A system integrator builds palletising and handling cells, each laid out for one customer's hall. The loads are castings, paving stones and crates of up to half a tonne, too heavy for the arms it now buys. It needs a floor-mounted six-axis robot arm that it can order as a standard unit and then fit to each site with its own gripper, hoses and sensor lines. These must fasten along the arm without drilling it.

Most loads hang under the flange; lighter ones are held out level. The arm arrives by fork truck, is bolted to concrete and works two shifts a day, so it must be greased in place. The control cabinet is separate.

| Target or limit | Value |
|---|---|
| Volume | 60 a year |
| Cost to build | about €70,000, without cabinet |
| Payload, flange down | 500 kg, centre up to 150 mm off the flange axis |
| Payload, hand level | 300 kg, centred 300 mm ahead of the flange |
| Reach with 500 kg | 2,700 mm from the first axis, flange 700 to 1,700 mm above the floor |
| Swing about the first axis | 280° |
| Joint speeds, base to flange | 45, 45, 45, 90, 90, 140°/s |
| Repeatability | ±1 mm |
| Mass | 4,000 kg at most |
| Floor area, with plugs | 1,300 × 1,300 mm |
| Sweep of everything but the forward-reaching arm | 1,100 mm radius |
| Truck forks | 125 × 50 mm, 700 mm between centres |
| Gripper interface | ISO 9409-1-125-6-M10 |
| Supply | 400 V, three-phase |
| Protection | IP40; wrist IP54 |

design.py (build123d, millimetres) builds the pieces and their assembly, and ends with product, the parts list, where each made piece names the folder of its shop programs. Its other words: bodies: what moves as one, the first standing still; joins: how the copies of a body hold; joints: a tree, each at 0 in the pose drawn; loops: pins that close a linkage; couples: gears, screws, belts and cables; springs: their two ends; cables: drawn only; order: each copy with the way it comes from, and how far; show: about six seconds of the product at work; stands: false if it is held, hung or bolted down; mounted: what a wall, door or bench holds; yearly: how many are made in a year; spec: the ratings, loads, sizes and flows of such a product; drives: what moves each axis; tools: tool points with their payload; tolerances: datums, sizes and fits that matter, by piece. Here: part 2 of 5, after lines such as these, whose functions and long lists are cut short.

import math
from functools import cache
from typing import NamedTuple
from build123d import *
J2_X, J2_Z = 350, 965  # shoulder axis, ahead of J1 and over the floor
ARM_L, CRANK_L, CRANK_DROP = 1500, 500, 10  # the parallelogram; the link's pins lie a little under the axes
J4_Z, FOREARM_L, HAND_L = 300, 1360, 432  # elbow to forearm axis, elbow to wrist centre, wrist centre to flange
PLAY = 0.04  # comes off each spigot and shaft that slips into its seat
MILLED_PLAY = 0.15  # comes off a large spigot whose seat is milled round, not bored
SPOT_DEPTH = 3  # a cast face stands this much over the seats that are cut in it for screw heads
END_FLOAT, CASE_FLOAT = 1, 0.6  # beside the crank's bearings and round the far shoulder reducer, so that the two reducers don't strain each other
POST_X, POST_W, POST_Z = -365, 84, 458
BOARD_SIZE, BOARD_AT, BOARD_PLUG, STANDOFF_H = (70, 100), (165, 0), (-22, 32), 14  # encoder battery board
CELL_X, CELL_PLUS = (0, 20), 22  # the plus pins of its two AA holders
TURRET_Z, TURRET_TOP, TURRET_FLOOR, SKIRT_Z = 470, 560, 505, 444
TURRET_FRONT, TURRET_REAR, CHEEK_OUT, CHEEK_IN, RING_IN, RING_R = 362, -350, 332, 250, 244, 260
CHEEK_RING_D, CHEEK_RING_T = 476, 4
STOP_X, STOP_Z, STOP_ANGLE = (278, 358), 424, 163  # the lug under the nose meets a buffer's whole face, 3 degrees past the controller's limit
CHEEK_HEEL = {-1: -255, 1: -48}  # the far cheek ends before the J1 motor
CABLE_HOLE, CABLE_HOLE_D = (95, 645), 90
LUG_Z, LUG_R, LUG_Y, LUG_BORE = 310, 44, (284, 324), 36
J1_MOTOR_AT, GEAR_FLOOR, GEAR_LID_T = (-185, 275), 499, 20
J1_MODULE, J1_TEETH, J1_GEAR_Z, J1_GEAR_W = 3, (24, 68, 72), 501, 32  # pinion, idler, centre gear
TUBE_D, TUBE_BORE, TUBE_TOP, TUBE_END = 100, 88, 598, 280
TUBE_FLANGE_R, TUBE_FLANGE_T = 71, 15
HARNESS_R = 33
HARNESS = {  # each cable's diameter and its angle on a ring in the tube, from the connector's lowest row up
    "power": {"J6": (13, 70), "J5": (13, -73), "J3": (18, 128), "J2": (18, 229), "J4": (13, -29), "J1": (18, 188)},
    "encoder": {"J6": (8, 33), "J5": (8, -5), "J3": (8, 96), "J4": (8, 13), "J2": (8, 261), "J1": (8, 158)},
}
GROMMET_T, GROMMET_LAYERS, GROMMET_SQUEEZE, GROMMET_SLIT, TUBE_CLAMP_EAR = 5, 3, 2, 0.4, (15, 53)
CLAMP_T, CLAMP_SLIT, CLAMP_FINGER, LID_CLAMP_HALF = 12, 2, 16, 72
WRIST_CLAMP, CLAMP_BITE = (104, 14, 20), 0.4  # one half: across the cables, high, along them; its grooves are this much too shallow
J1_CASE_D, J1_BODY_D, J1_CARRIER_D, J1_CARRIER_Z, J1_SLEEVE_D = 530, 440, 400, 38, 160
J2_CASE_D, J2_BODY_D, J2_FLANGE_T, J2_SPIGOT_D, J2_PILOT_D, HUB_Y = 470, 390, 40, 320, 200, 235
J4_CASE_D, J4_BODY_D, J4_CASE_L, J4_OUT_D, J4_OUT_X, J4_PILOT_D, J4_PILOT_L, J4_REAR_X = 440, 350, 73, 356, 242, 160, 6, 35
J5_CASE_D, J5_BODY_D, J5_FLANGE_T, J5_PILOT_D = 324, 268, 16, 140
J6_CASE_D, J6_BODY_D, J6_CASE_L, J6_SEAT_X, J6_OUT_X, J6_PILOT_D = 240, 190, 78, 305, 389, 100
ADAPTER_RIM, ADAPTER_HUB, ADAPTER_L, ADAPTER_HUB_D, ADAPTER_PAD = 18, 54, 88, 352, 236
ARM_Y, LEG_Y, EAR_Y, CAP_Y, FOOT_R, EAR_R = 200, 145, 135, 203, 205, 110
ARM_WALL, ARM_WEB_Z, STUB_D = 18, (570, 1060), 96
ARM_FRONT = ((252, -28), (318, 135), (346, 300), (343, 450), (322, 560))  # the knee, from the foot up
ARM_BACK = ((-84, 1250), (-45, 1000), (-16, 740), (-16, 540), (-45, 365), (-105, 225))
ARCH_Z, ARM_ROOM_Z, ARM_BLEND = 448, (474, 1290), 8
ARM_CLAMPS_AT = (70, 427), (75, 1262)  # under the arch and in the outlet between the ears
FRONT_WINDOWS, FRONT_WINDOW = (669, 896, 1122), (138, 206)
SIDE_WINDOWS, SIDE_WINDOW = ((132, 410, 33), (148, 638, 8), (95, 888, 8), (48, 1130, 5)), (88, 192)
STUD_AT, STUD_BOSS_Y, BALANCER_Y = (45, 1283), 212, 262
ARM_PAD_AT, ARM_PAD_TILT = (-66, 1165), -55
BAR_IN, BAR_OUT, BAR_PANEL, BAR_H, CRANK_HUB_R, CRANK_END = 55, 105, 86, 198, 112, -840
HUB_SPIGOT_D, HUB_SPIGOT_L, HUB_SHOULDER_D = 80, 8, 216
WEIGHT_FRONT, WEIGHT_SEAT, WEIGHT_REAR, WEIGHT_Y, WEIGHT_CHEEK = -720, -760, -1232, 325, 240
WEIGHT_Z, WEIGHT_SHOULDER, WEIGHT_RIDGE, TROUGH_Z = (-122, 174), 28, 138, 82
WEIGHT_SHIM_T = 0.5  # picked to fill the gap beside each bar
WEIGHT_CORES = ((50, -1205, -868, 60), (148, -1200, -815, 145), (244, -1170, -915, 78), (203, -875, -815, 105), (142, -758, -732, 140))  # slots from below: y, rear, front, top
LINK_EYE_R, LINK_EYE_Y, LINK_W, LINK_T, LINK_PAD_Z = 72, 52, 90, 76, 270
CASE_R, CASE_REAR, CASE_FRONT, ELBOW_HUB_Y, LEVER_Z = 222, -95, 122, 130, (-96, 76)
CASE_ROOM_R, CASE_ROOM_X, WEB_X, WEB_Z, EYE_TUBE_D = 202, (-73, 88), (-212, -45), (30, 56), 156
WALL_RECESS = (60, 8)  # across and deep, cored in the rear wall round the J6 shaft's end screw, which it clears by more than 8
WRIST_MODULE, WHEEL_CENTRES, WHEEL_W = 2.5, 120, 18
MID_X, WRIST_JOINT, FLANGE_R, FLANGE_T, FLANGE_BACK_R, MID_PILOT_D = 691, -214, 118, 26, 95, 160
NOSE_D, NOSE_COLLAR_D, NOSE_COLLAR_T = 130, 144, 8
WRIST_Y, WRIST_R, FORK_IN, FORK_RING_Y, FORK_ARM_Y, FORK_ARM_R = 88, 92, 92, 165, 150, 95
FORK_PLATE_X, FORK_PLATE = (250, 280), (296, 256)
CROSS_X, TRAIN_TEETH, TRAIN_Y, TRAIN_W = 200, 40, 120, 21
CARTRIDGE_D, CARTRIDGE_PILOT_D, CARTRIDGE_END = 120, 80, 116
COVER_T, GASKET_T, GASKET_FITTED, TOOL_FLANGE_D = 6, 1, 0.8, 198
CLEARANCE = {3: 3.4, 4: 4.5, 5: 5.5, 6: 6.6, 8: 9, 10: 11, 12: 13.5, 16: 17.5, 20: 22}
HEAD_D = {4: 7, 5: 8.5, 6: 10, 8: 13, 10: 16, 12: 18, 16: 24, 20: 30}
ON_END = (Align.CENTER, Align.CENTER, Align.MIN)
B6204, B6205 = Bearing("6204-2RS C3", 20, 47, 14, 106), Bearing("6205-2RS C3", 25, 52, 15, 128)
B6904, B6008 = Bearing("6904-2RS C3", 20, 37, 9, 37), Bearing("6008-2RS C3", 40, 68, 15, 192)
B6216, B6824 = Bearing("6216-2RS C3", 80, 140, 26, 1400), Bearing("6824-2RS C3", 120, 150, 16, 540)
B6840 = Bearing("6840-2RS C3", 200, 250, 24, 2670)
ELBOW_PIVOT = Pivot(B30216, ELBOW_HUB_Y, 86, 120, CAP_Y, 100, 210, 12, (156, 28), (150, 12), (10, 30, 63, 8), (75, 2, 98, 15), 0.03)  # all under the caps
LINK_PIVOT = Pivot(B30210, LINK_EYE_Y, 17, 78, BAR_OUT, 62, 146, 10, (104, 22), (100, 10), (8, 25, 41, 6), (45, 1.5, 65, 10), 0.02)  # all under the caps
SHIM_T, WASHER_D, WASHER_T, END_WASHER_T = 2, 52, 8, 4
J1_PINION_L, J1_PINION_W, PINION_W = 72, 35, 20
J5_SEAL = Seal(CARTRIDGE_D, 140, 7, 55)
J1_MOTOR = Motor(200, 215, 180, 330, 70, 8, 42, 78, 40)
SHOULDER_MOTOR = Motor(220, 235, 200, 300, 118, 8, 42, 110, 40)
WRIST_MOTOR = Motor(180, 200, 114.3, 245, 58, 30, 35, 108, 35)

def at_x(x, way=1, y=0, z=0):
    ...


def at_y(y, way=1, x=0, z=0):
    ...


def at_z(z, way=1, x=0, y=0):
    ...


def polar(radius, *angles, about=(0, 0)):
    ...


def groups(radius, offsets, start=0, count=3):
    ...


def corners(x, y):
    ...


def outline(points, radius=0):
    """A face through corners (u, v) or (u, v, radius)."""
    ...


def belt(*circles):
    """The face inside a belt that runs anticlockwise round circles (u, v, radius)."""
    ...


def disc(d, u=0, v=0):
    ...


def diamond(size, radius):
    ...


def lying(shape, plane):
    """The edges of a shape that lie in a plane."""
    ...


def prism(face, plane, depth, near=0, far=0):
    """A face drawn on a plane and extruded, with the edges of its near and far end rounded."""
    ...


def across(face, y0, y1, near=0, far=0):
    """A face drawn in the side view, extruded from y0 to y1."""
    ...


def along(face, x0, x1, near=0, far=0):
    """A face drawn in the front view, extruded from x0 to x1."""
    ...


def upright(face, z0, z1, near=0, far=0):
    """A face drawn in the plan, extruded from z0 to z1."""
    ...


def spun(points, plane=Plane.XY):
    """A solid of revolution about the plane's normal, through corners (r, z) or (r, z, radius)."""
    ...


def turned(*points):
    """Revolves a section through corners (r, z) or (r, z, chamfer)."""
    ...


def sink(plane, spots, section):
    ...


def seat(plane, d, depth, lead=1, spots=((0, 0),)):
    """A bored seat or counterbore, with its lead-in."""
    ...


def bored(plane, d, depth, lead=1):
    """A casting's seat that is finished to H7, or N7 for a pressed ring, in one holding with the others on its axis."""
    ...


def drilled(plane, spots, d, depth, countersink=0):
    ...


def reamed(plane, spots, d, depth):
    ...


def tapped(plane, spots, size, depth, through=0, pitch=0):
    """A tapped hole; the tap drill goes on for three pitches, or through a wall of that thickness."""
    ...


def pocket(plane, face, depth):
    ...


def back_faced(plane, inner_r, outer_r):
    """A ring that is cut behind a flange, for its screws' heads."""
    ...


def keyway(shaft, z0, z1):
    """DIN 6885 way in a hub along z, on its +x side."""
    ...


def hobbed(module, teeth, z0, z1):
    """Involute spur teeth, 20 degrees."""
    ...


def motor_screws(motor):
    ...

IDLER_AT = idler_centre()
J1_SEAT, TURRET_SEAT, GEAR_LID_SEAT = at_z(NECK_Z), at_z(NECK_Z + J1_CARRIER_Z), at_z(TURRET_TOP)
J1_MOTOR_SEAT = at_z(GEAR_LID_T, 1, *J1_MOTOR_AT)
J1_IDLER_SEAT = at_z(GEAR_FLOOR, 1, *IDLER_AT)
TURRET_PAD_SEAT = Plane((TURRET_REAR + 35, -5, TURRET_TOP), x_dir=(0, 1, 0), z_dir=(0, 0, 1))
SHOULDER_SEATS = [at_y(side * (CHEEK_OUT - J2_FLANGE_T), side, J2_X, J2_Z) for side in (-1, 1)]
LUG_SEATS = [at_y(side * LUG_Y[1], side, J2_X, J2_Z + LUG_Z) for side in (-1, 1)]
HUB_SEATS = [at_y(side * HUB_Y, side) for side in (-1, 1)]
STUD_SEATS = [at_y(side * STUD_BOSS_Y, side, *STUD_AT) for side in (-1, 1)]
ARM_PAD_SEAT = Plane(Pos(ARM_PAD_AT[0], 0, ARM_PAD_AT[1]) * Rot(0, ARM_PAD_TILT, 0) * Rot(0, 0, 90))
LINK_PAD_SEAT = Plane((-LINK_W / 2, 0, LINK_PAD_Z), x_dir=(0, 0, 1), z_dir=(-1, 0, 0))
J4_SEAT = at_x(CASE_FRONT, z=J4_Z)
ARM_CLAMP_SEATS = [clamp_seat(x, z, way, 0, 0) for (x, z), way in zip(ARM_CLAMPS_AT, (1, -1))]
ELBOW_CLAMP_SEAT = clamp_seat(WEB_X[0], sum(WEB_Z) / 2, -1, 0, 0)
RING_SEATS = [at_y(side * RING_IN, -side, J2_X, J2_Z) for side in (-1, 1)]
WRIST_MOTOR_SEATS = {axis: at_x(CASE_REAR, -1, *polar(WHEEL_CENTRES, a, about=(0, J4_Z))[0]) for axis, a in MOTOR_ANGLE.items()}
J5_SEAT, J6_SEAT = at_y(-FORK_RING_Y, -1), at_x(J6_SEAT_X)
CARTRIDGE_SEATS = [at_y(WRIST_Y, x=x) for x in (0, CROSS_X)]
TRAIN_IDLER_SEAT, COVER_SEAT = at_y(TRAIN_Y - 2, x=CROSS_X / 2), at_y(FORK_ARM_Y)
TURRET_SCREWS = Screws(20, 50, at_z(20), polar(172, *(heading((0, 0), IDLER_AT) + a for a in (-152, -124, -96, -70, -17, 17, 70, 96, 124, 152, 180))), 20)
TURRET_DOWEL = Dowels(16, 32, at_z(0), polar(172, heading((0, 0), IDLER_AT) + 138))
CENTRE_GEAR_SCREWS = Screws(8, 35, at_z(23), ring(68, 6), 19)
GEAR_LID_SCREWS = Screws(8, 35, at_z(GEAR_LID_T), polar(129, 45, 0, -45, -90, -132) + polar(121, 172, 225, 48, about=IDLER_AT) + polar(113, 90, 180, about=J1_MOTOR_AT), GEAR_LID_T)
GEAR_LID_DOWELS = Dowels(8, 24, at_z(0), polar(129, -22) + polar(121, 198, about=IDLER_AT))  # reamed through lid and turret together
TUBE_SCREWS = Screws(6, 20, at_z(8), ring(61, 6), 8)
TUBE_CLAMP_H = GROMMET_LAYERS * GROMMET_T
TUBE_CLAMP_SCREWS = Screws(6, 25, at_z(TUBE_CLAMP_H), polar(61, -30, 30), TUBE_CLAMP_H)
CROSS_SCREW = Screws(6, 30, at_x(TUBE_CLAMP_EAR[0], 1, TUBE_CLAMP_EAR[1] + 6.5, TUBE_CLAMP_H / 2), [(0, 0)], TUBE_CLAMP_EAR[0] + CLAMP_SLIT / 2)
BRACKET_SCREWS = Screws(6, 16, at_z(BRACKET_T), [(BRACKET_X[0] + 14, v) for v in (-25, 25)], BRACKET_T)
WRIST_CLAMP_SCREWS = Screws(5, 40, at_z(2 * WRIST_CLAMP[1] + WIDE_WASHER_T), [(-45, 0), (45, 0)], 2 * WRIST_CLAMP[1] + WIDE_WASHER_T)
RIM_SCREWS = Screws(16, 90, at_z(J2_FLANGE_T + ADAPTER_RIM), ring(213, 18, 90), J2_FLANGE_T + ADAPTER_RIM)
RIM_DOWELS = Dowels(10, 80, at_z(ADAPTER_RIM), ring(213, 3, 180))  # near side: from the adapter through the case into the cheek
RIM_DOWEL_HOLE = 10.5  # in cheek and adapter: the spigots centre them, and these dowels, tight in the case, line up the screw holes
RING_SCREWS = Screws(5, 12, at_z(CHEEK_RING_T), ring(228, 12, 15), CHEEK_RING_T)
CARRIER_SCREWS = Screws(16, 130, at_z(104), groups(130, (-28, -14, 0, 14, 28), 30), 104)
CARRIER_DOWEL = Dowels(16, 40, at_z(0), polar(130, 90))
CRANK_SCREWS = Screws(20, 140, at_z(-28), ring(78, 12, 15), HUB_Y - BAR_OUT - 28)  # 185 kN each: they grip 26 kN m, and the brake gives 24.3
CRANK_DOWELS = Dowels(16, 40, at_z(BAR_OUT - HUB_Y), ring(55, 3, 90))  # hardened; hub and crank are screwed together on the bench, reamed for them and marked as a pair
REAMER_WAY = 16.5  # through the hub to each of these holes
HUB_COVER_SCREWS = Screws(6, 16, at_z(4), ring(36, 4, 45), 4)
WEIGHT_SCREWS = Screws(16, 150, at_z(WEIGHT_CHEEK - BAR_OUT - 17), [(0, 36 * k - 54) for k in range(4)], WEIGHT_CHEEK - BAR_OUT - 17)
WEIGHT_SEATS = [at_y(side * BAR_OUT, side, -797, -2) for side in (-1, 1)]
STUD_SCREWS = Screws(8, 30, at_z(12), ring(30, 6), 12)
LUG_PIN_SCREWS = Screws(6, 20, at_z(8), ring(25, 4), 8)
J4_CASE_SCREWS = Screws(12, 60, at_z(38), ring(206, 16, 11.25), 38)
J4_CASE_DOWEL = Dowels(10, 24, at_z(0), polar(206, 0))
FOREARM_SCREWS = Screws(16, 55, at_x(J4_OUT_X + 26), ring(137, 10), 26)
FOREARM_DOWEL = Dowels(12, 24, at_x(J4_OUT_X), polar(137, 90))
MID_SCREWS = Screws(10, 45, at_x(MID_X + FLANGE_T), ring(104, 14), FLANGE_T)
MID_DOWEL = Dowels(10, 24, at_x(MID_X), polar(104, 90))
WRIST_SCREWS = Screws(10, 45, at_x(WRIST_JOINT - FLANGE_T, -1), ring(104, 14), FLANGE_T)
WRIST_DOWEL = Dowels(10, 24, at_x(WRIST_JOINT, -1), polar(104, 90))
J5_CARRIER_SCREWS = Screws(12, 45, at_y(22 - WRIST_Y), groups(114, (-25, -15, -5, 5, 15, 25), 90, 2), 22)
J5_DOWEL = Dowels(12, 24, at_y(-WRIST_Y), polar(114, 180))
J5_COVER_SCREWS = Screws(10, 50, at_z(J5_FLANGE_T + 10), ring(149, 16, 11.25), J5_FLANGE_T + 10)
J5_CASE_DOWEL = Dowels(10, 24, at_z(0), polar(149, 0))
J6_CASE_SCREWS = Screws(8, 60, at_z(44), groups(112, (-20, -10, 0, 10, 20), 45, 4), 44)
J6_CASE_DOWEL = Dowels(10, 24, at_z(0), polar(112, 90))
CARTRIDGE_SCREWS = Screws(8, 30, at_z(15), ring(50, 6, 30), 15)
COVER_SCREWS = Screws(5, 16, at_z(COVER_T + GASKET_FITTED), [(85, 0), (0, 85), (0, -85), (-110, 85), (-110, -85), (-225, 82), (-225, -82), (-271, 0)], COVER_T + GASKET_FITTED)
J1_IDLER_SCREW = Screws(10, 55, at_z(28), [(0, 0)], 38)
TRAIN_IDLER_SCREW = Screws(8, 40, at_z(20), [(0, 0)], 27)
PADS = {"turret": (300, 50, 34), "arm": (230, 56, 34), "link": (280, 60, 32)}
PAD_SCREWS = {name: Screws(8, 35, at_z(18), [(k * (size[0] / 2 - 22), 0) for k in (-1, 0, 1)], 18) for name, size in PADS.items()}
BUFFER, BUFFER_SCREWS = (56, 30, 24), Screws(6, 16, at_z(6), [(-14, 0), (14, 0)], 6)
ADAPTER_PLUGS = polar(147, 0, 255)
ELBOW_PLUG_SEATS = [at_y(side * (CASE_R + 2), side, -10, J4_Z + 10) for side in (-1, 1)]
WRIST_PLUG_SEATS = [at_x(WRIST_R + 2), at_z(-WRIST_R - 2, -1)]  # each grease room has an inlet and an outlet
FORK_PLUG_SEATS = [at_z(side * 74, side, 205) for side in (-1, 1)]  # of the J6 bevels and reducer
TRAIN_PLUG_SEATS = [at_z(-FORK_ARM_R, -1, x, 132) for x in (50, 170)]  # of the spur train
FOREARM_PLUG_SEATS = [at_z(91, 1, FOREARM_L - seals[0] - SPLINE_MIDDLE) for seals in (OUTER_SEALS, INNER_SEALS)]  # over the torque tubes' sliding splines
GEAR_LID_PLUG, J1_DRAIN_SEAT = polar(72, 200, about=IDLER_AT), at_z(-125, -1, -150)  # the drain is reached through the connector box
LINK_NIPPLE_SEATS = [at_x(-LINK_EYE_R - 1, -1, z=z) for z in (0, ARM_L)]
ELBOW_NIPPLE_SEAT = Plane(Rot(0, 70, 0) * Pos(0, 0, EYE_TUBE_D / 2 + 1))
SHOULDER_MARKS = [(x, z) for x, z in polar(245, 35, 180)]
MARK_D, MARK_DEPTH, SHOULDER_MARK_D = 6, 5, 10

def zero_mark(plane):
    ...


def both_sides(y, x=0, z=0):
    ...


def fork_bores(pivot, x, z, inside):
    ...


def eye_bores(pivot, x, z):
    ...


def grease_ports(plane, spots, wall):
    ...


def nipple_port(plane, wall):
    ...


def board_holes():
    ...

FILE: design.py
def make_battery_board():
    with BuildPart() as board:
        with BuildSketch():
            RectangleRounded(*BOARD_SIZE, 3)
            with Locations(*board_holes()):
                Circle(1.6, mode=Mode.SUBTRACT)
            with Locations(*[(x + u, CELL_PLUS - v) for x in CELL_X for u, v in ((6, 2.75), (-6, 49.25))]):
                Circle(1.3, mode=Mode.SUBTRACT)  # for the holders' rivets
        extrude(amount=1.6)
    return board.part


def make_pad(size, screws):
    with BuildPart() as pad:
        Box(*size, align=ON_END)
        screws.clear(size[2] - screws.grip)
    return pad.part


def make_buffer():
    return make_pad(BUFFER, BUFFER_SCREWS)


def make_turret_pad():
    return make_pad(PADS["turret"], PAD_SCREWS["turret"])


def make_arm_pad():
    return make_pad(PADS["arm"], PAD_SCREWS["arm"])


def make_link_pad():
    return make_pad(PADS["link"], PAD_SCREWS["link"])


# Turret

CHEEK_POCKETS = [
    [(-76, 566), (-76, 775), (78, 962), (96, 870), (146, 783)],
    [(-38, 556), (112, 556), (238, 700), (165, 760)],
    [(155, 556), (368, 556), (458, 692), (282, 692)],
]
CHEEK_WINDOW = [(-238, 562), (-108, 562), (-108, 695)]


def gear_lid_outline():
    return belt((0, 0, 140), (*IDLER_AT, 132)) + disc(250, *J1_MOTOR_AT)


def stop_lug_outline():
    """Each flank lies flat on a buffer at the stop angle."""
    slant, buffer_face = math.radians(180 - STOP_ANGLE), POST_W / 2 + BUFFER[2]
    flank = [(x, x * math.tan(slant) - buffer_face / math.cos(slant)) for x in STOP_X]
    return outline([(x, -y) for x, y in flank] + flank[::-1], 3)


@cache
def turret_casting():
    plan = outline([(700, -CHEEK_OUT - 1), (700, CHEEK_OUT + 1), (TURRET_REAR, CHEEK_OUT + 1, 170), (TURRET_REAR, -CHEEK_OUT - 1, 170)])
    nose = (TURRET_FRONT - 22, TURRET_Z + 22, 22)
    cable_eye = [(r, way * z) for way in (-1, 1) for r, z in ((0, 60), (CABLE_HOLE_D / 2 + 4, 60), (CABLE_HOLE_D / 2 + 4, 12), (CABLE_HOLE_D / 2, 5))[::-way]]  # flared for the jackets
    with BuildPart() as turret:
        add(upright(plan, TURRET_Z, TURRET_TOP, near=34, far=10))
        add(across(belt((-900, TURRET_Z + 20, 22), nose, (J2_X, J2_Z, RING_R - 1)), -400, 400), mode=Mode.INTERSECT)
        add(upright(disc(250, *J1_MOTOR_AT), TURRET_Z + 1, TURRET_TOP - 3, near=30))
        add(upright(outline(corners(292, CHEEK_IN - 8), 40).translate((32, 0)), TURRET_FLOOR, TURRET_TOP + 1, near=14), mode=Mode.SUBTRACT)
        for side in (-1, 1):
            with BuildPart() as cheek:
                add(across(belt((CHEEK_HEEL[side] + 6, TURRET_TOP - 28, 22), (nose[0] + 14, TURRET_Z + 50, 22), (J2_X, J2_Z, RING_R)), side * CHEEK_IN, side * CHEEK_OUT, 10, 10))
                add(spun([(0, 0), (RING_R - 7, 0), (RING_R - 2, -5), (RING_R - 2, -26), (0, -26)], RING_SEATS[side > 0]))
                for corners_ in CHEEK_POCKETS[side > 0 :] + [[(30, 680), (85, 890), (135, 790)]] * (side > 0):
                    add(across(outline(corners_, 14), side * (CHEEK_OUT - 30), side * (CHEEK_OUT + 1), near=7), mode=Mode.SUBTRACT)
                    add(across(outline(corners_, 14), side * (CHEEK_IN + 30), side * (CHEEK_IN - 1), near=7), mode=Mode.SUBTRACT)
                add(spun(cable_eye, at_y(side * (CHEEK_OUT + CHEEK_IN) / 2, 1, *CABLE_HOLE)), mode=Mode.SUBTRACT)
                if side < 0:
                    add(across(outline(CHEEK_WINDOW, 10), -400, 400), mode=Mode.SUBTRACT)
                    add(upright(plan, TURRET_Z, 1400), mode=Mode.INTERSECT)
                add(across(belt((J2_X, J2_Z + LUG_Z, LUG_R), (J2_X - 72, J2_Z + 235, 8), (J2_X + 72, J2_Z + 235, 8)), side * LUG_Y[0], side * (LUG_Y[1] - 3), 5, 5))
                add(across(disc(70, J2_X, J2_Z + LUG_Z), side * LUG_Y[1], side * (LUG_Y[1] - 10)))
            add(cheek.part)
        add(upright(gear_lid_outline(), TURRET_FLOOR - 5, TURRET_TOP))
        add(spun([(0, SKIRT_Z), (277, SKIRT_Z), (281, SKIRT_Z + 4), (288, TURRET_Z + 10), (0, TURRET_Z + 10)]))
        add(upright(stop_lug_outline(), STOP_Z, TURRET_Z + 25))
        add(upright(disc(J1_SLEEVE_D + 16), 400, 600), mode=Mode.SUBTRACT)
        for u, v, half_x, half_y in ((42, -288, 288, 12), (122, 288, 208, 12), (-308, -5, 12, 215), (-268, 240, 14, 14)):  # cored from below
            core = upright(outline(corners(half_x, half_y), 11).translate((u, v)), TURRET_Z - 1, TURRET_TOP - 40)
            add(core.chamfer(6, None, lying(core, at_z(TURRET_TOP - 40))), mode=Mode.SUBTRACT)
    return turret.part


def make_turret():
    pinion, idler, wheel = (J1_MODULE * (z / 2 + 1) + 5 for z in J1_TEETH)
    with BuildPart() as turret:
        add(turret_casting())
        bored(at_z(SKIRT_Z, -1), J1_CARRIER_D, TURRET_SEAT.origin.Z - SKIRT_Z)
        pocket(GEAR_LID_SEAT, belt((0, 0, wheel), (*IDLER_AT, idler)) + belt((*IDLER_AT, pinion + 2), (*J1_MOTOR_AT, pinion + 20)), TURRET_TOP - GEAR_FLOOR)
        seat(at_z(GEAR_FLOOR, 1, *J1_MOTOR_AT), 70, 11, 0)
        seat(J1_IDLER_SEAT, B6205.bore, 10)
        J1_IDLER_SCREW.on(J1_IDLER_SEAT).tap()
        TURRET_SCREWS.on(TURRET_SEAT).clear(TURRET_FLOOR - TURRET_SEAT.origin.Z - TURRET_SCREWS.grip)
        TURRET_DOWEL.on(TURRET_SEAT).over()
        GEAR_LID_SCREWS.on(GEAR_LID_SEAT).tap()
        GEAR_LID_DOWELS.on(GEAR_LID_SEAT).under()
        PAD_SCREWS["turret"].on(TURRET_PAD_SEAT).tap()
        zero_mark(at_y(283.5, z=SKIRT_Z + 12))
        for side, plane, inside, lug, mark in zip((-1, 1), SHOULDER_SEATS, RING_SEATS, LUG_SEATS, SHOULDER_MARKS):
            wall = CHEEK_OUT - J2_FLANGE_T - RING_IN
            seat(plane.offset(J2_FLANGE_T), J2_CASE_D + 2, J2_FLANGE_T, 0)
            if side < 0:
                bored(plane, J2_BODY_D, wall, 2)
                drilled(plane, RIM_DOWELS.spots, RIM_DOWEL_HOLE, RIM_DOWELS.length / 2 - ADAPTER_RIM)
            else:  # this case finds its place on the crank's bearings, and is then screwed down
                seat(plane, J2_BODY_D + CASE_FLOAT, wall, 2)
            RIM_SCREWS.on(plane).tap(wall)
            RING_SCREWS.on(inside).tap()
            reamed(at_y(side * CHEEK_OUT, side, J2_X + mark[0], J2_Z + mark[1]), [(0, 0)], SHOULDER_MARK_D, CHEEK_OUT - RING_IN)
            seat(lug, LUG_BORE, LUG_Y[1] - LUG_Y[0])
            LUG_PIN_SCREWS.on(lug).tap()
    return turret.part


def make_cheek_ring():
    """Covers the ends of the rim screws' holes."""
    with BuildPart() as cover:
        with BuildSketch():
            Circle(CHEEK_RING_D / 2)
            Circle(J2_BODY_D / 2 + 1, mode=Mode.SUBTRACT)
            with Locations(*RING_SCREWS.spots):
                Circle(CLEARANCE[RING_SCREWS.size] / 2, mode=Mode.SUBTRACT)
        extrude(amount=CHEEK_RING_T)
    return cover.part


@cache
def gear_lid_casting():
    with BuildPart() as lid:
        add(upright(gear_lid_outline(), 0, GEAR_LID_T))
        add(upright(disc(224), 0, TUBE_TOP - TURRET_TOP, far=8))
    return lid.part


def make_gear_lid():
    boss = at_z(TUBE_TOP - TURRET_TOP)
    with BuildPart() as lid:
        add(gear_lid_casting())
        seat(boss, TUBE_D, TUBE_TOP - TURRET_TOP)
        TUBE_SCREWS.on(boss).tap()
        BRACKET_SCREWS.on(boss).tap()
        bored(J1_MOTOR_SEAT, J1_MOTOR.spigot, 5)
        seat(J1_MOTOR_SEAT.offset(-5), 90, GEAR_LID_T - 5, 0)
        motor_screws(J1_MOTOR).on(J1_MOTOR_SEAT).tap(GEAR_LID_T)
        GEAR_LID_SCREWS.clear()
        GEAR_LID_DOWELS.over(GEAR_LID_T)
        grease_ports(at_z(GEAR_LID_T), GEAR_LID_PLUG, GEAR_LID_T)
    return lid.part


@cache
def adapter_casting():
    rim = ADAPTER_RIM + SPOT_DEPTH
    with BuildPart() as adapter:
        add(spun([(0, 0), (J2_CASE_D / 2, 0), (J2_CASE_D / 2, rim, 3), (ADAPTER_HUB_D / 2, rim, 5), (ADAPTER_HUB_D / 2, ADAPTER_HUB, 8), (0, ADAPTER_HUB)]))
        add(upright(outline(corners(ADAPTER_PAD / 2, ADAPTER_PAD / 2), 22), ADAPTER_RIM, ADAPTER_L))
        add(spun([(0, 0), (82, 0), (82, 58), (50, 66), (50, ADAPTER_L), (0, ADAPTER_L)]), mode=Mode.SUBTRACT)  # grease room
    return adapter.part


def make_motor_adapter():
    joint, floor, vent = at_z(0, -1), ADAPTER_RIM + 0.5, 6.6
    with BuildPart() as adapter:
        add(adapter_casting())
        bored(joint, J2_SPIGOT_D, 35, 2)
        bored(at_z(ADAPTER_L), SHOULDER_MOTOR.spigot, 5)
        motor_screws(SHOULDER_MOTOR).on(at_z(ADAPTER_L)).tap()
        RIM_SCREWS._replace(grip=ADAPTER_RIM).on(at_z(-J2_FLANGE_T)).clear(SPOT_DEPTH, 28)
        drilled(joint, RIM_DOWELS.spots, RIM_DOWEL_HOLE, floor)
        sink(joint, RIM_DOWELS.spots, [(RIM_DOWEL_HOLE / 2, -floor), (vent / 2, -floor - 0.7)])  # the drill's point
        drilled(joint, RIM_DOWELS.spots, vent, ADAPTER_RIM + SPOT_DEPTH)  # lets the air out
        grease_ports(at_z(ADAPTER_HUB), ADAPTER_PLUGS, ADAPTER_HUB - 35)
    return adapter.part


# Lower arm


def arm_profile():
    """The side view: a round foot, a knee that stands forward, a straight front, the ear and a hollow back."""
    ear_front, ear_back = polar(EAR_R, 12.5, 187, about=(0, ARM_L))
    foot_back, foot_front = polar(FOOT_R, 147, -47)
    up_front = (Vector(ear_front) - Vector(ARM_FRONT[-1])).normalized()
    with BuildSketch() as profile:
        with BuildLine():
            Spline(foot_front, *ARM_FRONT, tangents=(polar(1, 43)[0], up_front))
            Line(ARM_FRONT[-1], ear_front)
            crown = TangentArc(ear_front, ear_back, tangent=up_front)
            Spline(ear_back, *ARM_BACK, foot_back, tangents=(crown % 1, polar(1, 237)[0]))
            ThreePointArc(foot_back, (0, -FOOT_R), foot_front)
        make_face()
    return profile.face()


@cache
def arm_casting():
    profile, pad_seat = arm_profile(), outline(corners(PADS["arm"][0] / 2 + 3, PADS["arm"][1] / 2 + 3), 4)
    floor = Plane((ARM_PAD_AT[0] + 20, 0, ARM_PAD_AT[1] + 28), x_dir=(0, 1, 0), z_dir=(211, 0, 142))
    (low_x, low_z), (high_x, _), way = *ARM_CLAMPS_AT, WRIST_CLAMP[0] / 2 + 6
    with BuildPart() as room:
        inside = [Edge.make_spline([e @ (k / 12) for k in range(13)]) if e.geom_type == GeomType.OFFSET else e for e in profile.outer_wire().offset_2d(-ARM_WALL).edges()]
        add(across(Face(Wire(inside)), ARM_WALL - ARM_Y, ARM_Y - ARM_WALL))
        add(across(outline([(-200, 0), (500, 0), (500, ARM_ROOM_Z[1]), (150, ARM_ROOM_Z[1]), (-200, ARM_ROOM_Z[1] - 235)]), -400, 400), mode=Mode.INTERSECT)
        add(along(outline([(side * y, z, r) for side in (-1, 1) for y, z, r in ((90, ARM_ROOM_Z[0], 30), (150, ARCH_Z - 30, 20), (400, ARCH_Z - 30, 0), (400, 0, 0))[::side]]), -400, 500), mode=Mode.SUBTRACT)
        add(across(outline([(-200, ARM_WEB_Z[0]), (55, ARM_WEB_Z[0], 30), (30, ARM_WEB_Z[1], 30), (-200, ARM_WEB_Z[1])]), -8, 8), mode=Mode.SUBTRACT)
    with BuildPart() as arm:
        add(across(profile, -ARM_Y, ARM_Y, 13, 13))
        add(along(outline([(-LEG_Y, -300), (LEG_Y, -300), (LEG_Y, ARCH_Z, 125), (-LEG_Y, ARCH_Z, 125)]), -400, 500), mode=Mode.SUBTRACT)
        fillet(arm.edges(Select.NEW), ARM_BLEND)
        add(prism(outline([(-EAR_Y, 0, 35), (EAR_Y, 0, 35), (EAR_Y, 600), (-EAR_Y, 600)]), floor.offset(-200), 700), mode=Mode.SUBTRACT)
        fillet(arm.edges(Select.NEW), ARM_BLEND)
        add(room.part, mode=Mode.SUBTRACT)
        add(upright(outline([(low_x, -way, 5), (260, -way, 55), (260, way, 55), (low_x, way, 5)]), ARCH_Z - 80, ARM_ROOM_Z[0] + 10), mode=Mode.SUBTRACT)  # cable ways
        add(upright(outline([(-20, -way, 25), (high_x, -way, 5), (high_x, way, 5), (-20, way, 25)]), 1150, 1400), mode=Mode.SUBTRACT)
        add(along(outline(corners(way - 2, 24), 6).translate((0, low_z + 10)), low_x - 24, low_x, near=5))  # lug for the lower clamp
        for z in FRONT_WINDOWS:
            add(along(diamond(FRONT_WINDOW, 12).translate((0, z)), 400 - z / 4, 400), mode=Mode.SUBTRACT)
        for x, z, tilt in SIDE_WINDOWS:
            for side in (-1, 1):
                add(across(Pos(x, z) * Rot(0, 0, -tilt) * diamond(SIDE_WINDOW, 10), side * 80, side * CAP_Y), mode=Mode.SUBTRACT)
        for side in (-1, 1):
            add(across(disc(ELBOW_PIVOT.cap + 2, 0, ARM_L), side * CAP_Y, side * (ARM_Y - 20)))
            add(across(disc(86, *STUD_AT), side * STUD_BOSS_Y, side * (EAR_Y + 20)))
            add(across(disc(56, *STUD_AT), side * (EAR_Y + 25), side * (EAR_Y - 20), near=8), mode=Mode.SUBTRACT)
        add(across(disc(372), -HUB_Y, -ARM_Y + 5))
        add(across(disc(290), CAP_Y, ARM_Y - 5))
        for a in (30, 150, 270):  # three recesses take the ends of the carrier screws' holes
            add(across(Rot(0, 0, a) * outline([(84, -75), (125, -125), (180, -60), (180, 60), (125, 125), (84, 75)], 18), -LEG_Y - 24, -LEG_Y + 1, near=6), mode=Mode.SUBTRACT)
            add(across(disc(48, *polar(122, a + 60)[0]), -LEG_Y - 24, -LEG_Y + 1, near=6), mode=Mode.SUBTRACT)
        add(across(disc(140), -LEG_Y - 1, -BAR_OUT - 6, far=6))
        add(across(disc(STUB_D + 8), 80 - HUB_Y, 0), mode=Mode.SUBTRACT)
        add(prism(pad_seat, ARM_PAD_SEAT, -34))
        add(prism(pad_seat, ARM_PAD_SEAT, 120), mode=Mode.SUBTRACT)
    return arm.part


def make_lower_arm():
    near = HUB_SEATS[0]
    with BuildPart() as arm:
        add(arm_casting())
        bored(near, J2_PILOT_D, 6.5)
        seat(near.offset(-6.5), 122, 13.5, 0)
        bored(near.offset(-20), STUB_D, 60)
        CARRIER_SCREWS.on(near).tap(HUB_Y - LEG_Y - 24)
        CARRIER_DOWEL.on(near).under()
        bored(at_y(CAP_Y), B6840.seat, B6840.width)
        seat(at_y(CAP_Y - B6840.width), B6840.outside - 14, CAP_Y - B6840.width - LEG_Y, 0)
        fork_bores(ELBOW_PIVOT, 0, ARM_L, EAR_Y)
        for plane in STUD_SEATS:
            seat(plane, 40, 22)
            STUD_SCREWS.on(plane).tap()
        PAD_SCREWS["arm"].on(ARM_PAD_SEAT).tap()
        for plane in ARM_CLAMP_SEATS:
            WRIST_CLAMP_SCREWS.on(plane).tap()
        reamed(at_y(-ARM_Y, -1), SHOULDER_MARKS[:1], SHOULDER_MARK_D, 15)
        for z in (480, 1300):  # for the user's cable clamps
            x = arm_profile().intersect(Axis((0, z), (1, 0))).edges()[0].bounding_box().max.X
            tapped(at_x(x + 2, z=z), [(-30, 0), (30, 0)], 8, 14)
    return arm.part

# Crank, counterweight and link


@cache
def crank_casting():
    top, bottom = BAR_H / 2 - CRANK_DROP, -BAR_H / 2 - CRANK_DROP
    side_view = outline([(0, bottom), (0, top), (CRANK_END + 1, top, 26), (CRANK_END + 1, bottom, 26)]) + disc(2 * CRANK_HUB_R)
    with BuildPart() as crank:
        for side in (-1, 1):
            with BuildPart() as bar:
                add(across(side_view, side * BAR_IN, side * (BAR_OUT - 3)))
                fillet(lying(bar.part, at_y(side * (BAR_OUT - 3))), 5)
                add(across(outline([(-135, bottom + 28), (-135, top - 28), (-700, top - 28), (-700, bottom + 28)], 14), side * BAR_PANEL, side * BAR_OUT, near=5), mode=Mode.SUBTRACT)
                add(across(disc(LINK_PIVOT.cap + 4, -CRANK_L, -CRANK_DROP), side * (BAR_IN + 5), side * BAR_OUT))
                add(across(disc(2 * CRANK_HUB_R - 16), side * (BAR_IN + 5), side * BAR_OUT))
                add(across(outline([(WEIGHT_SEAT, -82), (WEIGHT_SEAT, 74), (CRANK_END + 12, 74), (CRANK_END + 12, -82)], 10), side * (BAR_IN + 5), side * BAR_OUT))
            add(bar.part)
        add(across(outline([(-140, bottom + 4), (-140, bottom + 30), (-400, bottom + 30), (-400, bottom + 4)], 10), -BAR_IN - 5, BAR_IN + 5))
        add(across(outline([(-745, bottom + 4), (-745, 20), (CRANK_END + 4, 60), (CRANK_END + 4, bottom + 4)], 24) - outline([(-730, -70), (-730, 90), (-790, 90), (-790, -70)], 10), -BAR_IN - 5, BAR_IN + 5))
    return crank.part


def make_crank():
    near, far = both_sides(BAR_OUT)
    with BuildPart() as crank:
        add(crank_casting())
        bored(near, B6216.seat, B6216.width)
        seat(near.offset(-B6216.width), 116, BAR_OUT - BAR_IN - B6216.width, 0)
        bored(far, HUB_SPIGOT_D, HUB_SPIGOT_L + 2)
        CRANK_SCREWS.on(HUB_SEATS[1]).tap(BAR_OUT - BAR_IN)
        CRANK_DOWELS.on(HUB_SEATS[1]).under()
        HUB_COVER_SCREWS.on(at_y(BAR_IN, -1)).tap()
        fork_bores(LINK_PIVOT, -CRANK_L, -CRANK_DROP, BAR_IN)
        for plane in WEIGHT_SEATS:
            WEIGHT_SCREWS.on(plane).tap(BAR_OUT - BAR_IN)
        reamed(at_y(BAR_PANEL, 1, *SHOULDER_MARKS[1]), [(0, 0)], SHOULDER_MARK_D, 15)
    return crank.part


@cache
def crank_hub_casting():
    """Its origin lies on the face that the J3 carrier is screwed to."""
    shoulder, flange, end = CAP_Y + END_FLOAT - HUB_Y, CAP_Y + 3 - HUB_Y, BAR_OUT - HUB_Y
    journal, spigot, rim, tip = B6840.sliding_journal / 2, (HUB_SPIGOT_D - PLAY) / 2, HUB_SHOULDER_D / 2, end - HUB_SPIGOT_L
    with BuildPart() as hub:
        add(spun([(0, tip), (spigot - 1, tip), (spigot, tip + 1), (spigot, end), (journal - 1, end), (journal, end + 1), (journal, shoulder), (rim, shoulder), (rim, flange), (186, flange, 5), (186, 0), (0, 0)]))
        add(upright(disc(56), tip - 1, 1), mode=Mode.SUBTRACT)
    return hub.part


def make_crank_hub():
    pilot_depth = 6.5
    with BuildPart() as hub:
        add(crank_hub_casting())
        bored(at_z(0), J2_PILOT_D, pilot_depth)
        CRANK_SCREWS.clear(21.5)
        CRANK_DOWELS.over()
        drilled(at_z(-pilot_depth), CRANK_DOWELS.spots, REAMER_WAY, HUB_Y - BAR_OUT - pilot_depth - CRANK_DOWELS.length / 2)
        CARRIER_SCREWS.tap(HUB_Y - CAP_Y - 3)
        CARRIER_DOWEL.under()
    return hub.part


@cache
def weight_casting():
    low, high = WEIGHT_Z
    half = [(WEIGHT_SEAT, WEIGHT_CHEEK), (-865, WEIGHT_CHEEK, 20), (-930, WEIGHT_Y, 50), (-1160, WEIGHT_Y, 75), (WEIGHT_REAR, 130, 300)]
    with BuildPart() as weight:
        add(upright(outline(half + [(x, -y, *r) for x, y, *r in half[::-1]]), low, high + 30))
        fillet([e for e in lying(weight.part, at_z(low)) if e.center().X < WEIGHT_SEAT - 1], 18)
        add(upright(outline([(WEIGHT_FRONT, -150), (WEIGHT_FRONT, 150), (WEIGHT_SEAT - 1, WEIGHT_CHEEK - 20), (WEIGHT_SEAT - 1, 20 - WEIGHT_CHEEK)]), BAR_H / 2 - CRANK_DROP + 5, high + 30))
        ridge = [(400, -200), (400, WEIGHT_SHOULDER - 62), (WEIGHT_RIDGE + 22, high + 8, 40), (WEIGHT_RIDGE - 22, high + 8, 30), (58, TROUGH_Z, 10)]
        add(along(outline(ridge + [(-y, z, *r) for y, z, *r in ridge[::-1]]), -1300, -600), mode=Mode.INTERSECT)
        fillet([e for e in weight.edges() if e.bounding_box().min.Z > 0 and e.bounding_box().max.X < -800 and (e @ 0 - e @ 1).length > abs((e @ 0 - e @ 1).Z) + 0.01], 14)
        add(across(outline([(-600, 0), (-600, 300), (-800, 300), (-800, 0)]), -58, 58), mode=Mode.SUBTRACT)  # the link swings into this
        add(along(outline([(-BAR_OUT - 5, 58), (BAR_OUT + 5, 58), (BAR_OUT + 5, 94), (-BAR_OUT - 5, 94)], 8), CRANK_END - 4, -600), mode=Mode.SUBTRACT)
        for y, rear, front, top in WEIGHT_CORES:
            add([upright(outline(corners((front - rear) / 2, 13), 10).translate(((front + rear) / 2, side * y)), low - 1, top, far=8) for side in (-1, 1)], mode=Mode.SUBTRACT)
    return weight.part


def make_counterweight():
    half = BAR_OUT + WEIGHT_SHIM_T
    with BuildPart() as weight:
        add(weight_casting())
        pocket(at_x(WEIGHT_SEAT), outline([(-half, -150), (half, -150), (half, 76), (-half, 76)], 11), WEIGHT_SEAT - CRANK_END)
        for plane in WEIGHT_SEATS:
            WEIGHT_SCREWS.on(plane).clear(17)
    return weight.part


def make_weight_shim():
    with BuildPart() as shim:
        with BuildSketch():
            RectangleRounded(60, 140, 3)
            with Locations(*WEIGHT_SCREWS.spots):
                Circle(CLEARANCE[WEIGHT_SCREWS.size] / 2, mode=Mode.SUBTRACT)
        extrude(amount=WEIGHT_SHIM_T)
    return shim.part


@cache
def link_casting():
    half = LINK_W / 2
    with BuildPart() as link:
        add(across(outline([(-half, 20), (half, 20), (half, 1215, 200), (half + 42, 1385, 40), (half - 10, ARM_L), (-half, ARM_L)]), -LINK_T / 2, LINK_T / 2, 6, 6))
        for z, plane in zip((0, ARM_L), LINK_NIPPLE_SEATS):
            add([across(disc(2 * LINK_EYE_R, 0, z), -LINK_EYE_Y, LINK_EYE_Y), prism(disc(20), plane, -8)])
        for side in (-1, 1):
            for flute in ([(-24, 105), (24, 105), (24, 1212), (-24, 1212)], [(-24, 1255), (28, 1255), (58, 1385), (-24, 1385)]):
                add(across(outline(flute, 16), side * 12, side * LINK_T, near=6), mode=Mode.SUBTRACT)
        for z in (0, ARM_L):
            add(across(disc(LINK_PIVOT.room, 0, z), -60, 60), mode=Mode.SUBTRACT)
    return link.part


def make_link():
    with BuildPart() as link:
        add(link_casting())
        for z, plane in zip((0, ARM_L), LINK_NIPPLE_SEATS):
            eye_bores(LINK_PIVOT, 0, z)
            nipple_port(plane, LINK_EYE_R + 8 - LINK_PIVOT.bearing.outside / 2)
        PAD_SCREWS["link"].on(LINK_PAD_SEAT).tap()
    return link.part


# Elbow housing


@cache
def elbow_casting():
    low, high = LEVER_Z
    lever = outline([(-40, low), (-40, 140), (-100, 140), (-170, high, 150), (-CRANK_L - 112, high, 84), (-CRANK_L - 112, low, 84)])
    with BuildPart() as elbow:
        add(along(belt((0, J4_Z, CASE_R), (66, J4_Z + 206, 26), (-66, J4_Z + 206, 26)), CASE_REAR + 8, CASE_FRONT, near=24))
        for plane in WRIST_MOTOR_SEATS.values():
            add(prism(outline(corners(WRIST_MOTOR.flange / 2 + 3, WRIST_MOTOR.flange / 2 + 3), 16), plane, -44, far=12))
        add(across(belt((0, 0, 104), (96, 150, 14), (-70, 150, 14)), 3 - ELBOW_HUB_Y, ELBOW_HUB_Y - 3, 9, 9))
        add(across(disc(176), -ELBOW_HUB_Y, ELBOW_HUB_Y))
        for side in (-1, 1):
            add(across(lever, side * BAR_IN, side * (BAR_OUT - 3), 5, 10))
            add(across(disc(LINK_PIVOT.cap + 4, -CRANK_L, -CRANK_DROP), side * (BAR_IN + 6), side * BAR_OUT))
            add(prism(disc(26), ELBOW_PLUG_SEATS[side > 0], -15))
            add(across(outline(corners(24, 24), 8).translate((52, J4_Z + 10)), side * (CASE_R - 15), side * (CASE_R + 5), far=3))  # pad for the zero mark
        with BuildPart(mode=Mode.SUBTRACT):
            add(along(outline([(-BAR_IN - 2, -150), (BAR_IN + 2, -150), (BAR_IN + 2, 52, 52), (-BAR_IN - 2, 52, 52)]), -160, 160))
            add([across(disc(EYE_TUBE_D), -100, 100), prism(disc(20), ELBOW_NIPPLE_SEAT, -8)], mode=Mode.SUBTRACT)
        add(across(outline([(WEB_X[1], WEB_Z[0], 10), (WEB_X[1], WEB_Z[1], 10), (WEB_X[0], WEB_Z[1], 3), (WEB_X[0], WEB_Z[0], 3)]), -BAR_IN - 8, BAR_IN + 8))
        add([prism(disc(2 * EAR_R + 12), plane, 60) for plane in both_sides(ELBOW_HUB_Y)], mode=Mode.SUBTRACT)
        add(across(disc(ELBOW_PIVOT.room), -CAP_Y, CAP_Y), mode=Mode.SUBTRACT)
        add(along(disc(2 * CASE_ROOM_R, 0, J4_Z), *CASE_ROOM_X, 14, 14), mode=Mode.SUBTRACT)
        add(along(disc(WALL_RECESS[0] + 30, 0, J4_Z), CASE_REAR, CASE_REAR + 10))  # keeps the wall behind the recess
        add(along(disc(WALL_RECESS[0], 0, J4_Z), CASE_ROOM_X[0] - WALL_RECESS[1], CASE_ROOM_X[0] + 1, near=5), mode=Mode.SUBTRACT)
        for plane in WRIST_MOTOR_SEATS.values():  # bosses keep the motors' screw holes out of the grease
            add([prism(disc(28, *spot), plane.offset(-10), CASE_REAR - CASE_ROOM_X[0] + 4) for spot in motor_screws(WRIST_MOTOR).spots])
    return elbow.part


def make_elbow_housing():
    with BuildPart() as elbow:
        add(elbow_casting())
        bored(J4_SEAT, J4_BODY_D, CASE_FRONT - CASE_ROOM_X[1], 2)
        J4_CASE_SCREWS.on(J4_SEAT).tap()
        J4_CASE_DOWEL.on(J4_SEAT).under()
        for plane in WRIST_MOTOR_SEATS.values():
            bored(plane, WRIST_MOTOR.spigot, CASE_ROOM_X[0] - CASE_REAR)
            motor_screws(WRIST_MOTOR).on(plane).tap()
        eye_bores(ELBOW_PIVOT, 0, 0)
        fork_bores(LINK_PIVOT, -CRANK_L, -CRANK_DROP, BAR_IN)
        for plane in ELBOW_PLUG_SEATS:
            grease_ports(plane, [(0, 0)], CASE_R + 4 - CASE_ROOM_R)
        nipple_port(ELBOW_NIPPLE_SEAT, (EYE_TUBE_D - ELBOW_PIVOT.bearing.outside) / 2 + 12)
        WRIST_CLAMP_SCREWS.on(ELBOW_CLAMP_SEAT).tap()
        zero_mark(at_y(CASE_R + 5, 1, 52, J4_Z))
    return elbow.part


# Forearm and wrist; the forearm's pieces are measured from over the elbow, the wrist's from its centre

WRIST_JOINT_X = FOREARM_L + WRIST_JOINT
REAR_PAD_SEAT, FRONT_PAD_SEAT = at_z(-102, -1, J4_OUT_X + 230), at_z(-95, -1, MID_X + 230)  # for the user's cable clamps
PAD_HOLES = [(-15, 0), (15, 0)]


@cache
def rear_forearm_casting():
    x = J4_OUT_X
    outside = [(172, x), (172, x + 24, 4), (112, x + 46, 30), (101, x + 90, 100), (93, MID_X - 62, 30), (FLANGE_R, MID_X - 32, 14), (FLANGE_R, MID_X)]
    inside = [(72, MID_X), (72, MID_X - 36, 10), (79, MID_X - 70, 20), (86, x + 70, 20), (70, x + 30, 10), (70, x)]
    with BuildPart() as tube:
        add(spun(outside + inside, at_x(0)))
        add(prism(outline(corners(28, 22), 8), REAR_PAD_SEAT, -12))
    return tube.part


def make_rear_forearm():
    with BuildPart() as tube:
        add(rear_forearm_casting())
        bored(at_x(J4_OUT_X, -1), J4_PILOT_D, J4_PILOT_L + 1)
        seat(at_x(MID_X), MID_PILOT_D, 9)
        FOREARM_SCREWS.clear(22, 32)
        FOREARM_DOWEL.over()
        MID_SCREWS.tap()
        MID_DOWEL.under()
        tapped(REAR_PAD_SEAT, PAD_HOLES, 6, 9)
        zero_mark(at_y(172, 1, J4_OUT_X + 11))
    return tube.part


@cache
def front_forearm_casting():
    pilot, end, flange = (MID_PILOT_D - MILLED_PLAY) / 2, WRIST_JOINT_X, FLANGE_T + SPOT_DEPTH
    outside = [(pilot - 1, MID_X - 8), (pilot, MID_X - 7), (pilot, MID_X), (FLANGE_R, MID_X), (FLANGE_R, MID_X + flange), (91, MID_X + flange, 3), (88, end - flange, 5), (FLANGE_R, end - flange), (FLANGE_R, end)]
    inside = [(62, end), (62, end - 26, 8), (74, end - 50, 10), (77, MID_X + 50, 10), (64, MID_X + 26, 8), (64, MID_X - 8)]
    with BuildPart() as tube:
        add(spun(outside + inside, at_x(0)))
        add(prism(outline(corners(28, 22), 8), FRONT_PAD_SEAT, -11))
        add([prism(disc(26), plane, -12) for plane in FOREARM_PLUG_SEATS])
    return tube.part


def make_front_forearm():
    wrist = at_z(0, 1, FOREARM_L)
    with BuildPart() as tube:
        add(front_forearm_casting())
        seat(at_x(WRIST_JOINT_X), NOSE_COLLAR_D, NOSE_COLLAR_T)
        for screws in (MID_SCREWS, WRIST_SCREWS.on(wrist)):
            back_faced(screws.face, FLANGE_BACK_R, FLANGE_R)
            screws.clear()
        MID_DOWEL.over()
        WRIST_DOWEL.on(wrist).over()
        tapped(FRONT_PAD_SEAT, PAD_HOLES, 6, 9)
        for plane in FOREARM_PLUG_SEATS:
            grease_ports(plane, [(0, 0)], 29)
    return tube.part


@cache
def wrist_body_casting():
    with BuildPart() as body:
        add(spun([(0, WRIST_JOINT), (FLANGE_R - 6, WRIST_JOINT), (FLANGE_R, WRIST_JOINT + 1.5), (FLANGE_R, WRIST_JOINT + 32, 10), (83, WRIST_JOINT + 48, 12), (83, 0), (0, 0)], at_x(0)))
        add(across(disc(2 * WRIST_R), -WRIST_Y, WRIST_Y, far=10))
        add(across(disc(262), -WRIST_Y, J5_CARRIER_SCREWS.grip + SPOT_DEPTH - WRIST_Y))
        add([prism(disc(26), plane, -12) for plane in WRIST_PLUG_SEATS])
        add(along(disc(NOSE_D + 6), WRIST_JOINT + 30, 0), mode=Mode.SUBTRACT)
        add(across(disc(J5_PILOT_D + 6), 10 - WRIST_Y, 69), mode=Mode.SUBTRACT)
    return body.part


def make_wrist_body():
    with BuildPart() as body:
        add(wrist_body_casting())
        bored(at_x(WRIST_JOINT, -1), NOSE_D, 30)
        WRIST_SCREWS.tap()
        WRIST_DOWEL.under()
        bored(at_y(-WRIST_Y, -1), J5_PILOT_D, 10)
        J5_CARRIER_SCREWS.clear(SPOT_DEPTH, 22)
        J5_DOWEL.over()
        bored(CARTRIDGE_SEATS[0], CARTRIDGE_PILOT_D, WRIST_Y - 69)
        CARTRIDGE_SCREWS.on(CARTRIDGE_SEATS[0]).tap(WRIST_Y - 69)
        for plane in WRIST_PLUG_SEATS:
            grease_ports(plane, [(0, 0)], WRIST_R + 2 - J5_PILOT_D / 2)
        zero_mark(at_z(FLANGE_R, 1, WRIST_JOINT + 16))
    return body.part


def cover_outline(inset=0):
    """As seen on the cover's seat, where +u points to the rear."""
    r = FORK_ARM_R - inset
    return outline([(r, -r, r), (r, r, r), (inset - FORK_PLATE_X[1], r, 62 - inset), (inset - FORK_PLATE_X[1], -r, 62 - inset)])


@cache
def fork_casting():
    (back, front), (wide, high) = FORK_PLATE_X, FORK_PLATE
    with BuildPart() as fork:
        add(across(disc(J5_CASE_D), -FORK_RING_Y, -FORK_IN, far=5))
        add(across(outline([(40, -150), (150, -108, 160), (back + 10, -118), (back + 10, 118), (150, 108, 160), (40, 150)]), 5 - FORK_RING_Y, -FORK_IN - 3, 6, 6))
        add(along(outline(corners(wide / 2, high / 2), 34).translate((-9, 0)), back, front, 8, 8))
        add(spun([(0, front - 1), (127, front - 1), (123, front + 12), (123, J6_SEAT_X), (0, J6_SEAT_X)], at_x(0)))
        add(prism(cover_outline(), COVER_SEAT, FORK_IN - FORK_ARM_Y, far=6))
        add(across(outline([(140, -72, 45), (back + 5, -84), (back + 5, 84), (140, 72, 45)]), -FORK_IN - 10, FORK_IN + 10))
        add(across(disc(CARTRIDGE_D + 18, CROSS_X), WRIST_Y - 8, FORK_IN + 10, near=3))  # walls the front cartridge in
        for side in (-1, 1):
            add(across(outline([(174, side * 8), (back - 2, side * 8), (back - 2, side * 84), (174, side * 84)], 10), -FORK_IN - 22, -FORK_RING_Y, near=6), mode=Mode.SUBTRACT)
        add(along(outline([(-58, -50), (62, -50), (62, 50), (-58, 50)], 30), 154, J6_SEAT_X), mode=Mode.SUBTRACT)
        add([prism(disc(28), plane, 20) for plane in FORK_PLUG_SEATS], mode=Mode.SUBTRACT)
    return fork.part


def make_wrist_fork():
    floor = at_y(TRAIN_Y - 2)
    with BuildPart() as fork:
        add(fork_casting())
        bored(J5_SEAT, J5_BODY_D, FORK_RING_Y - FORK_IN, 2)
        J5_COVER_SCREWS.on(J5_SEAT).tap()
        J5_CASE_DOWEL.on(J5_SEAT).under()
        pocket(COVER_SEAT, belt((0, 0, 77), (-CROSS_X, 0, 63)), FORK_ARM_Y - floor.origin.Y)
        bored(floor, B6824.seat, floor.origin.Y - CARTRIDGE_END + B6824.width)
        bored(at_y(CARTRIDGE_END - B6824.width), J5_SEAL.outside, CARTRIDGE_END - B6824.width - FORK_IN, 0.5)
        seat(at_y(floor.origin.Y, x=CROSS_X), CARTRIDGE_D + 2, floor.origin.Y - WRIST_Y, 0)
        seat(CARTRIDGE_SEATS[1], CARTRIDGE_PILOT_D, 36)
        CARTRIDGE_SCREWS.on(CARTRIDGE_SEATS[1]).tap()
        seat(TRAIN_IDLER_SEAT, B6904.bore, 7, 0.5)
        TRAIN_IDLER_SCREW.on(TRAIN_IDLER_SEAT).tap(floor.origin.Y - 7 - FORK_IN)
        COVER_SCREWS.on(COVER_SEAT).tap()
        bored(J6_SEAT, J6_BODY_D, 34, 2)
        J6_CASE_SCREWS.on(J6_SEAT).tap()
        J6_CASE_DOWEL.on(J6_SEAT).under()
        for plane in FORK_PLUG_SEATS:
            grease_ports(plane, [(0, 0)], abs(plane.origin.Z) - 50)
        for plane in TRAIN_PLUG_SEATS:
            grease_ports(plane, [(0, 0)], 31)
        zero_mark(at_z(J5_CASE_D / 2, 1, 0, -FORK_IN - 20))
        zero_mark(at_y(123, 1, J6_SEAT_X - 7))
    return fork.part


def make_round_cover():
    with BuildPart() as cover:
        Cylinder(J5_CASE_D / 2, 10, align=ON_END)
        Cylinder(J5_CASE_D / 2 - 8, 20, align=ON_END)
        chamfer(cover.edges().sort_by(Axis.Z)[-1], 1)
        seat(at_z(0, -1), J5_BODY_D + MILLED_PLAY, 10)
        J5_COVER_SCREWS._replace(grip=10).on(at_z(-J5_FLANGE_T)).clear(10, 19)
    return cover.part


def make_oblong_cover():
    with BuildPart() as cover:
        with BuildSketch():
            add(cover_outline(2))
            with Locations(*COVER_SCREWS.spots):
                Circle(CLEARANCE[5] / 2, mode=Mode.SUBTRACT)
        extrude(amount=COVER_T)
    return cover.part


def make_cover_gasket():
    with BuildPart() as gasket:
        with BuildSketch():
            add(cover_outline(2))
            add(belt((0, 0, 77), (-CROSS_X, 0, 63)), mode=Mode.SUBTRACT)
            with Locations(*COVER_SCREWS.spots):
                Circle(CLEARANCE[5] / 2, mode=Mode.SUBTRACT)
        extrude(amount=GASKET_T)
    return gasket.part


# Gears, shafts and pins: all inside the castings
# Each splined hub is centred by a pilot that is ground after hardening. Once the shims are picked it goes on with retaining compound, which fills the splines' play and is not drawn


def tip_radius(module, teeth):
    return module * (teeth / 2 + 1)


def make_cable_tube():
    end, fit = TUBE_END - TUBE_TOP, (TUBE_D - PLAY) / 2
    with BuildPart() as tube:
        turned((TUBE_BORE / 2, end, 1.5), (fit, end, 2), (fit, 0), (TUBE_FLANGE_R, 0), (TUBE_FLANGE_R, TUBE_FLANGE_T, 1), (TUBE_BORE / 2, TUBE_FLANGE_T, 0.5))  # the grommets cover this chamfer where the clamp is slit
        TUBE_SCREWS.clear(7, 11)
        tapped(at_z(TUBE_FLANGE_T), groups(61, (-30, 30), 0, 2), TUBE_CLAMP_SCREWS.size, TUBE_FLANGE_T, TUBE_FLANGE_T)
    return tube.part


def make_harness_grommet():
    """Each cable is pushed in from the rim, with its plug on, through a slit that the clamp then closes. Below it they twist over the metre that leads to the lid's clamp."""
    with BuildPart() as grommet:
        with BuildSketch():
            Circle((TUBE_BORE + GROMMET_SQUEEZE) / 2)
            for d, angle in (cable for cables in HARNESS.values() for cable in cables.values()):
                with Locations(Rot(0, 0, angle) * Pos(HARNESS_R, 0)):
                    Circle(d / 2, mode=Mode.SUBTRACT)
                    Rectangle(20, GROMMET_SLIT, align=(Align.MIN, Align.CENTER), mode=Mode.SUBTRACT)
        extrude(amount=GROMMET_T)
    return grommet.part


def make_tube_clamp():
    """Two such halves squeeze the grommets onto the cables, and are screwed down on the tube."""
    (ear_x, ear_y), slit, far = TUBE_CLAMP_EAR, CLAMP_SLIT / 2, TUBE_FLANGE_R + 9
    with BuildPart() as clamp:
        with BuildSketch():
            Circle(TUBE_FLANGE_R)
            Circle(TUBE_BORE / 2, mode=Mode.SUBTRACT)
            add(outline([(slit, -far), (ear_x, -far), (ear_x, -ear_y, 1), (far, -ear_y), (far, ear_y), (ear_x, ear_y, 1), (ear_x, far), (slit, far)]), mode=Mode.INTERSECT)
        extrude(amount=TUBE_CLAMP_H)
        TUBE_CLAMP_SCREWS.clear()
        CROSS_SCREW._replace(grip=ear_x - slit).clear()
        CROSS_SCREW.on(Plane(Rot(0, 0, 180))).tap(ear_x - slit)
    return clamp.part


def make_centre_gear():
    tip = tip_radius(J1_MODULE, J1_TEETH[2])
    with BuildPart() as gear:
        turned((55, 4), (J1_SLEEVE_D / 2, 4), (J1_SLEEVE_D / 2, 0, 0.5), (tip, 0, 1), (tip, J1_GEAR_W, 1), (55, J1_GEAR_W, 1))
        CENTRE_GEAR_SCREWS.clear(9, 14)
        hobbed(J1_MODULE, J1_TEETH[2], 0, J1_GEAR_W)
    return gear.part


def idler(module, teeth, width, bearing):
    tip, r, w = tip_radius(module, teeth), bearing.seat / 2, bearing.width
    with BuildPart() as gear:
        turned((r, 0, 0.5), (tip, 0, 1), (tip, width, 1), (r, width, 0.5), (r, width - w), (r - 2, width - w), (r - 2, w), (r, w))
        hobbed(module, teeth, 0, width)
    return gear.part


def make_j1_idler():
    return idler(J1_MODULE, J1_TEETH[1], J1_GEAR_W, B6205)


def make_train_idler():
    return idler(WRIST_MODULE, TRAIN_TEETH, TRAIN_W, B6904)


def idler_pin(bearing, width, screw):
    """Its screw draws it onto the floor of its seat, so the bearings take none of the preload."""
    r, top, tip = bearing.bore / 2, SHIM_T + width + PLAY, screw.face.origin.Z - screw.grip
    hole, head = CLEARANCE[screw.size] / 2, (HEAD_D[screw.size] + 1) / 2
    with BuildPart() as pin:
        turned((hole, tip), (r, tip, 0.8), (r, top), (r + 3, top), (r + 3, top + 5, 0.5), (head, top + 5), (head, screw.face.origin.Z), (hole, screw.face.origin.Z))
    return pin.part


def make_j1_idler_pin():
    return idler_pin(B6205, J1_GEAR_W, J1_IDLER_SCREW)


def make_train_idler_pin():
    return idler_pin(B6904, TRAIN_W, TRAIN_IDLER_SCREW)


def pinion(module, teeth, bore, hub, length, z0, z1):
    """A sleeve that is keyed on a motor's shaft, with teeth from z0 to z1."""
    tip = tip_radius(module, teeth)
    beyond = [(hub / 2, z1), (hub / 2, length, 0.5)] if z1 < length else []
    with BuildPart() as gear:
        turned((bore / 2, 0, 0.5), (hub / 2, 0, 0.5), (hub / 2, z0), (tip, z0, 1), (tip, z1, 1), *beyond, (bore / 2, length, 0.5))
        hobbed(module, teeth, z0, z1)
        keyway(bore, 0, length)
    return gear.part


def make_j1_pinion():
    return pinion(J1_MODULE, J1_TEETH[0], J1_MOTOR.shaft, 60, J1_PINION_L, J1_PINION_L - J1_PINION_W, J1_PINION_L)
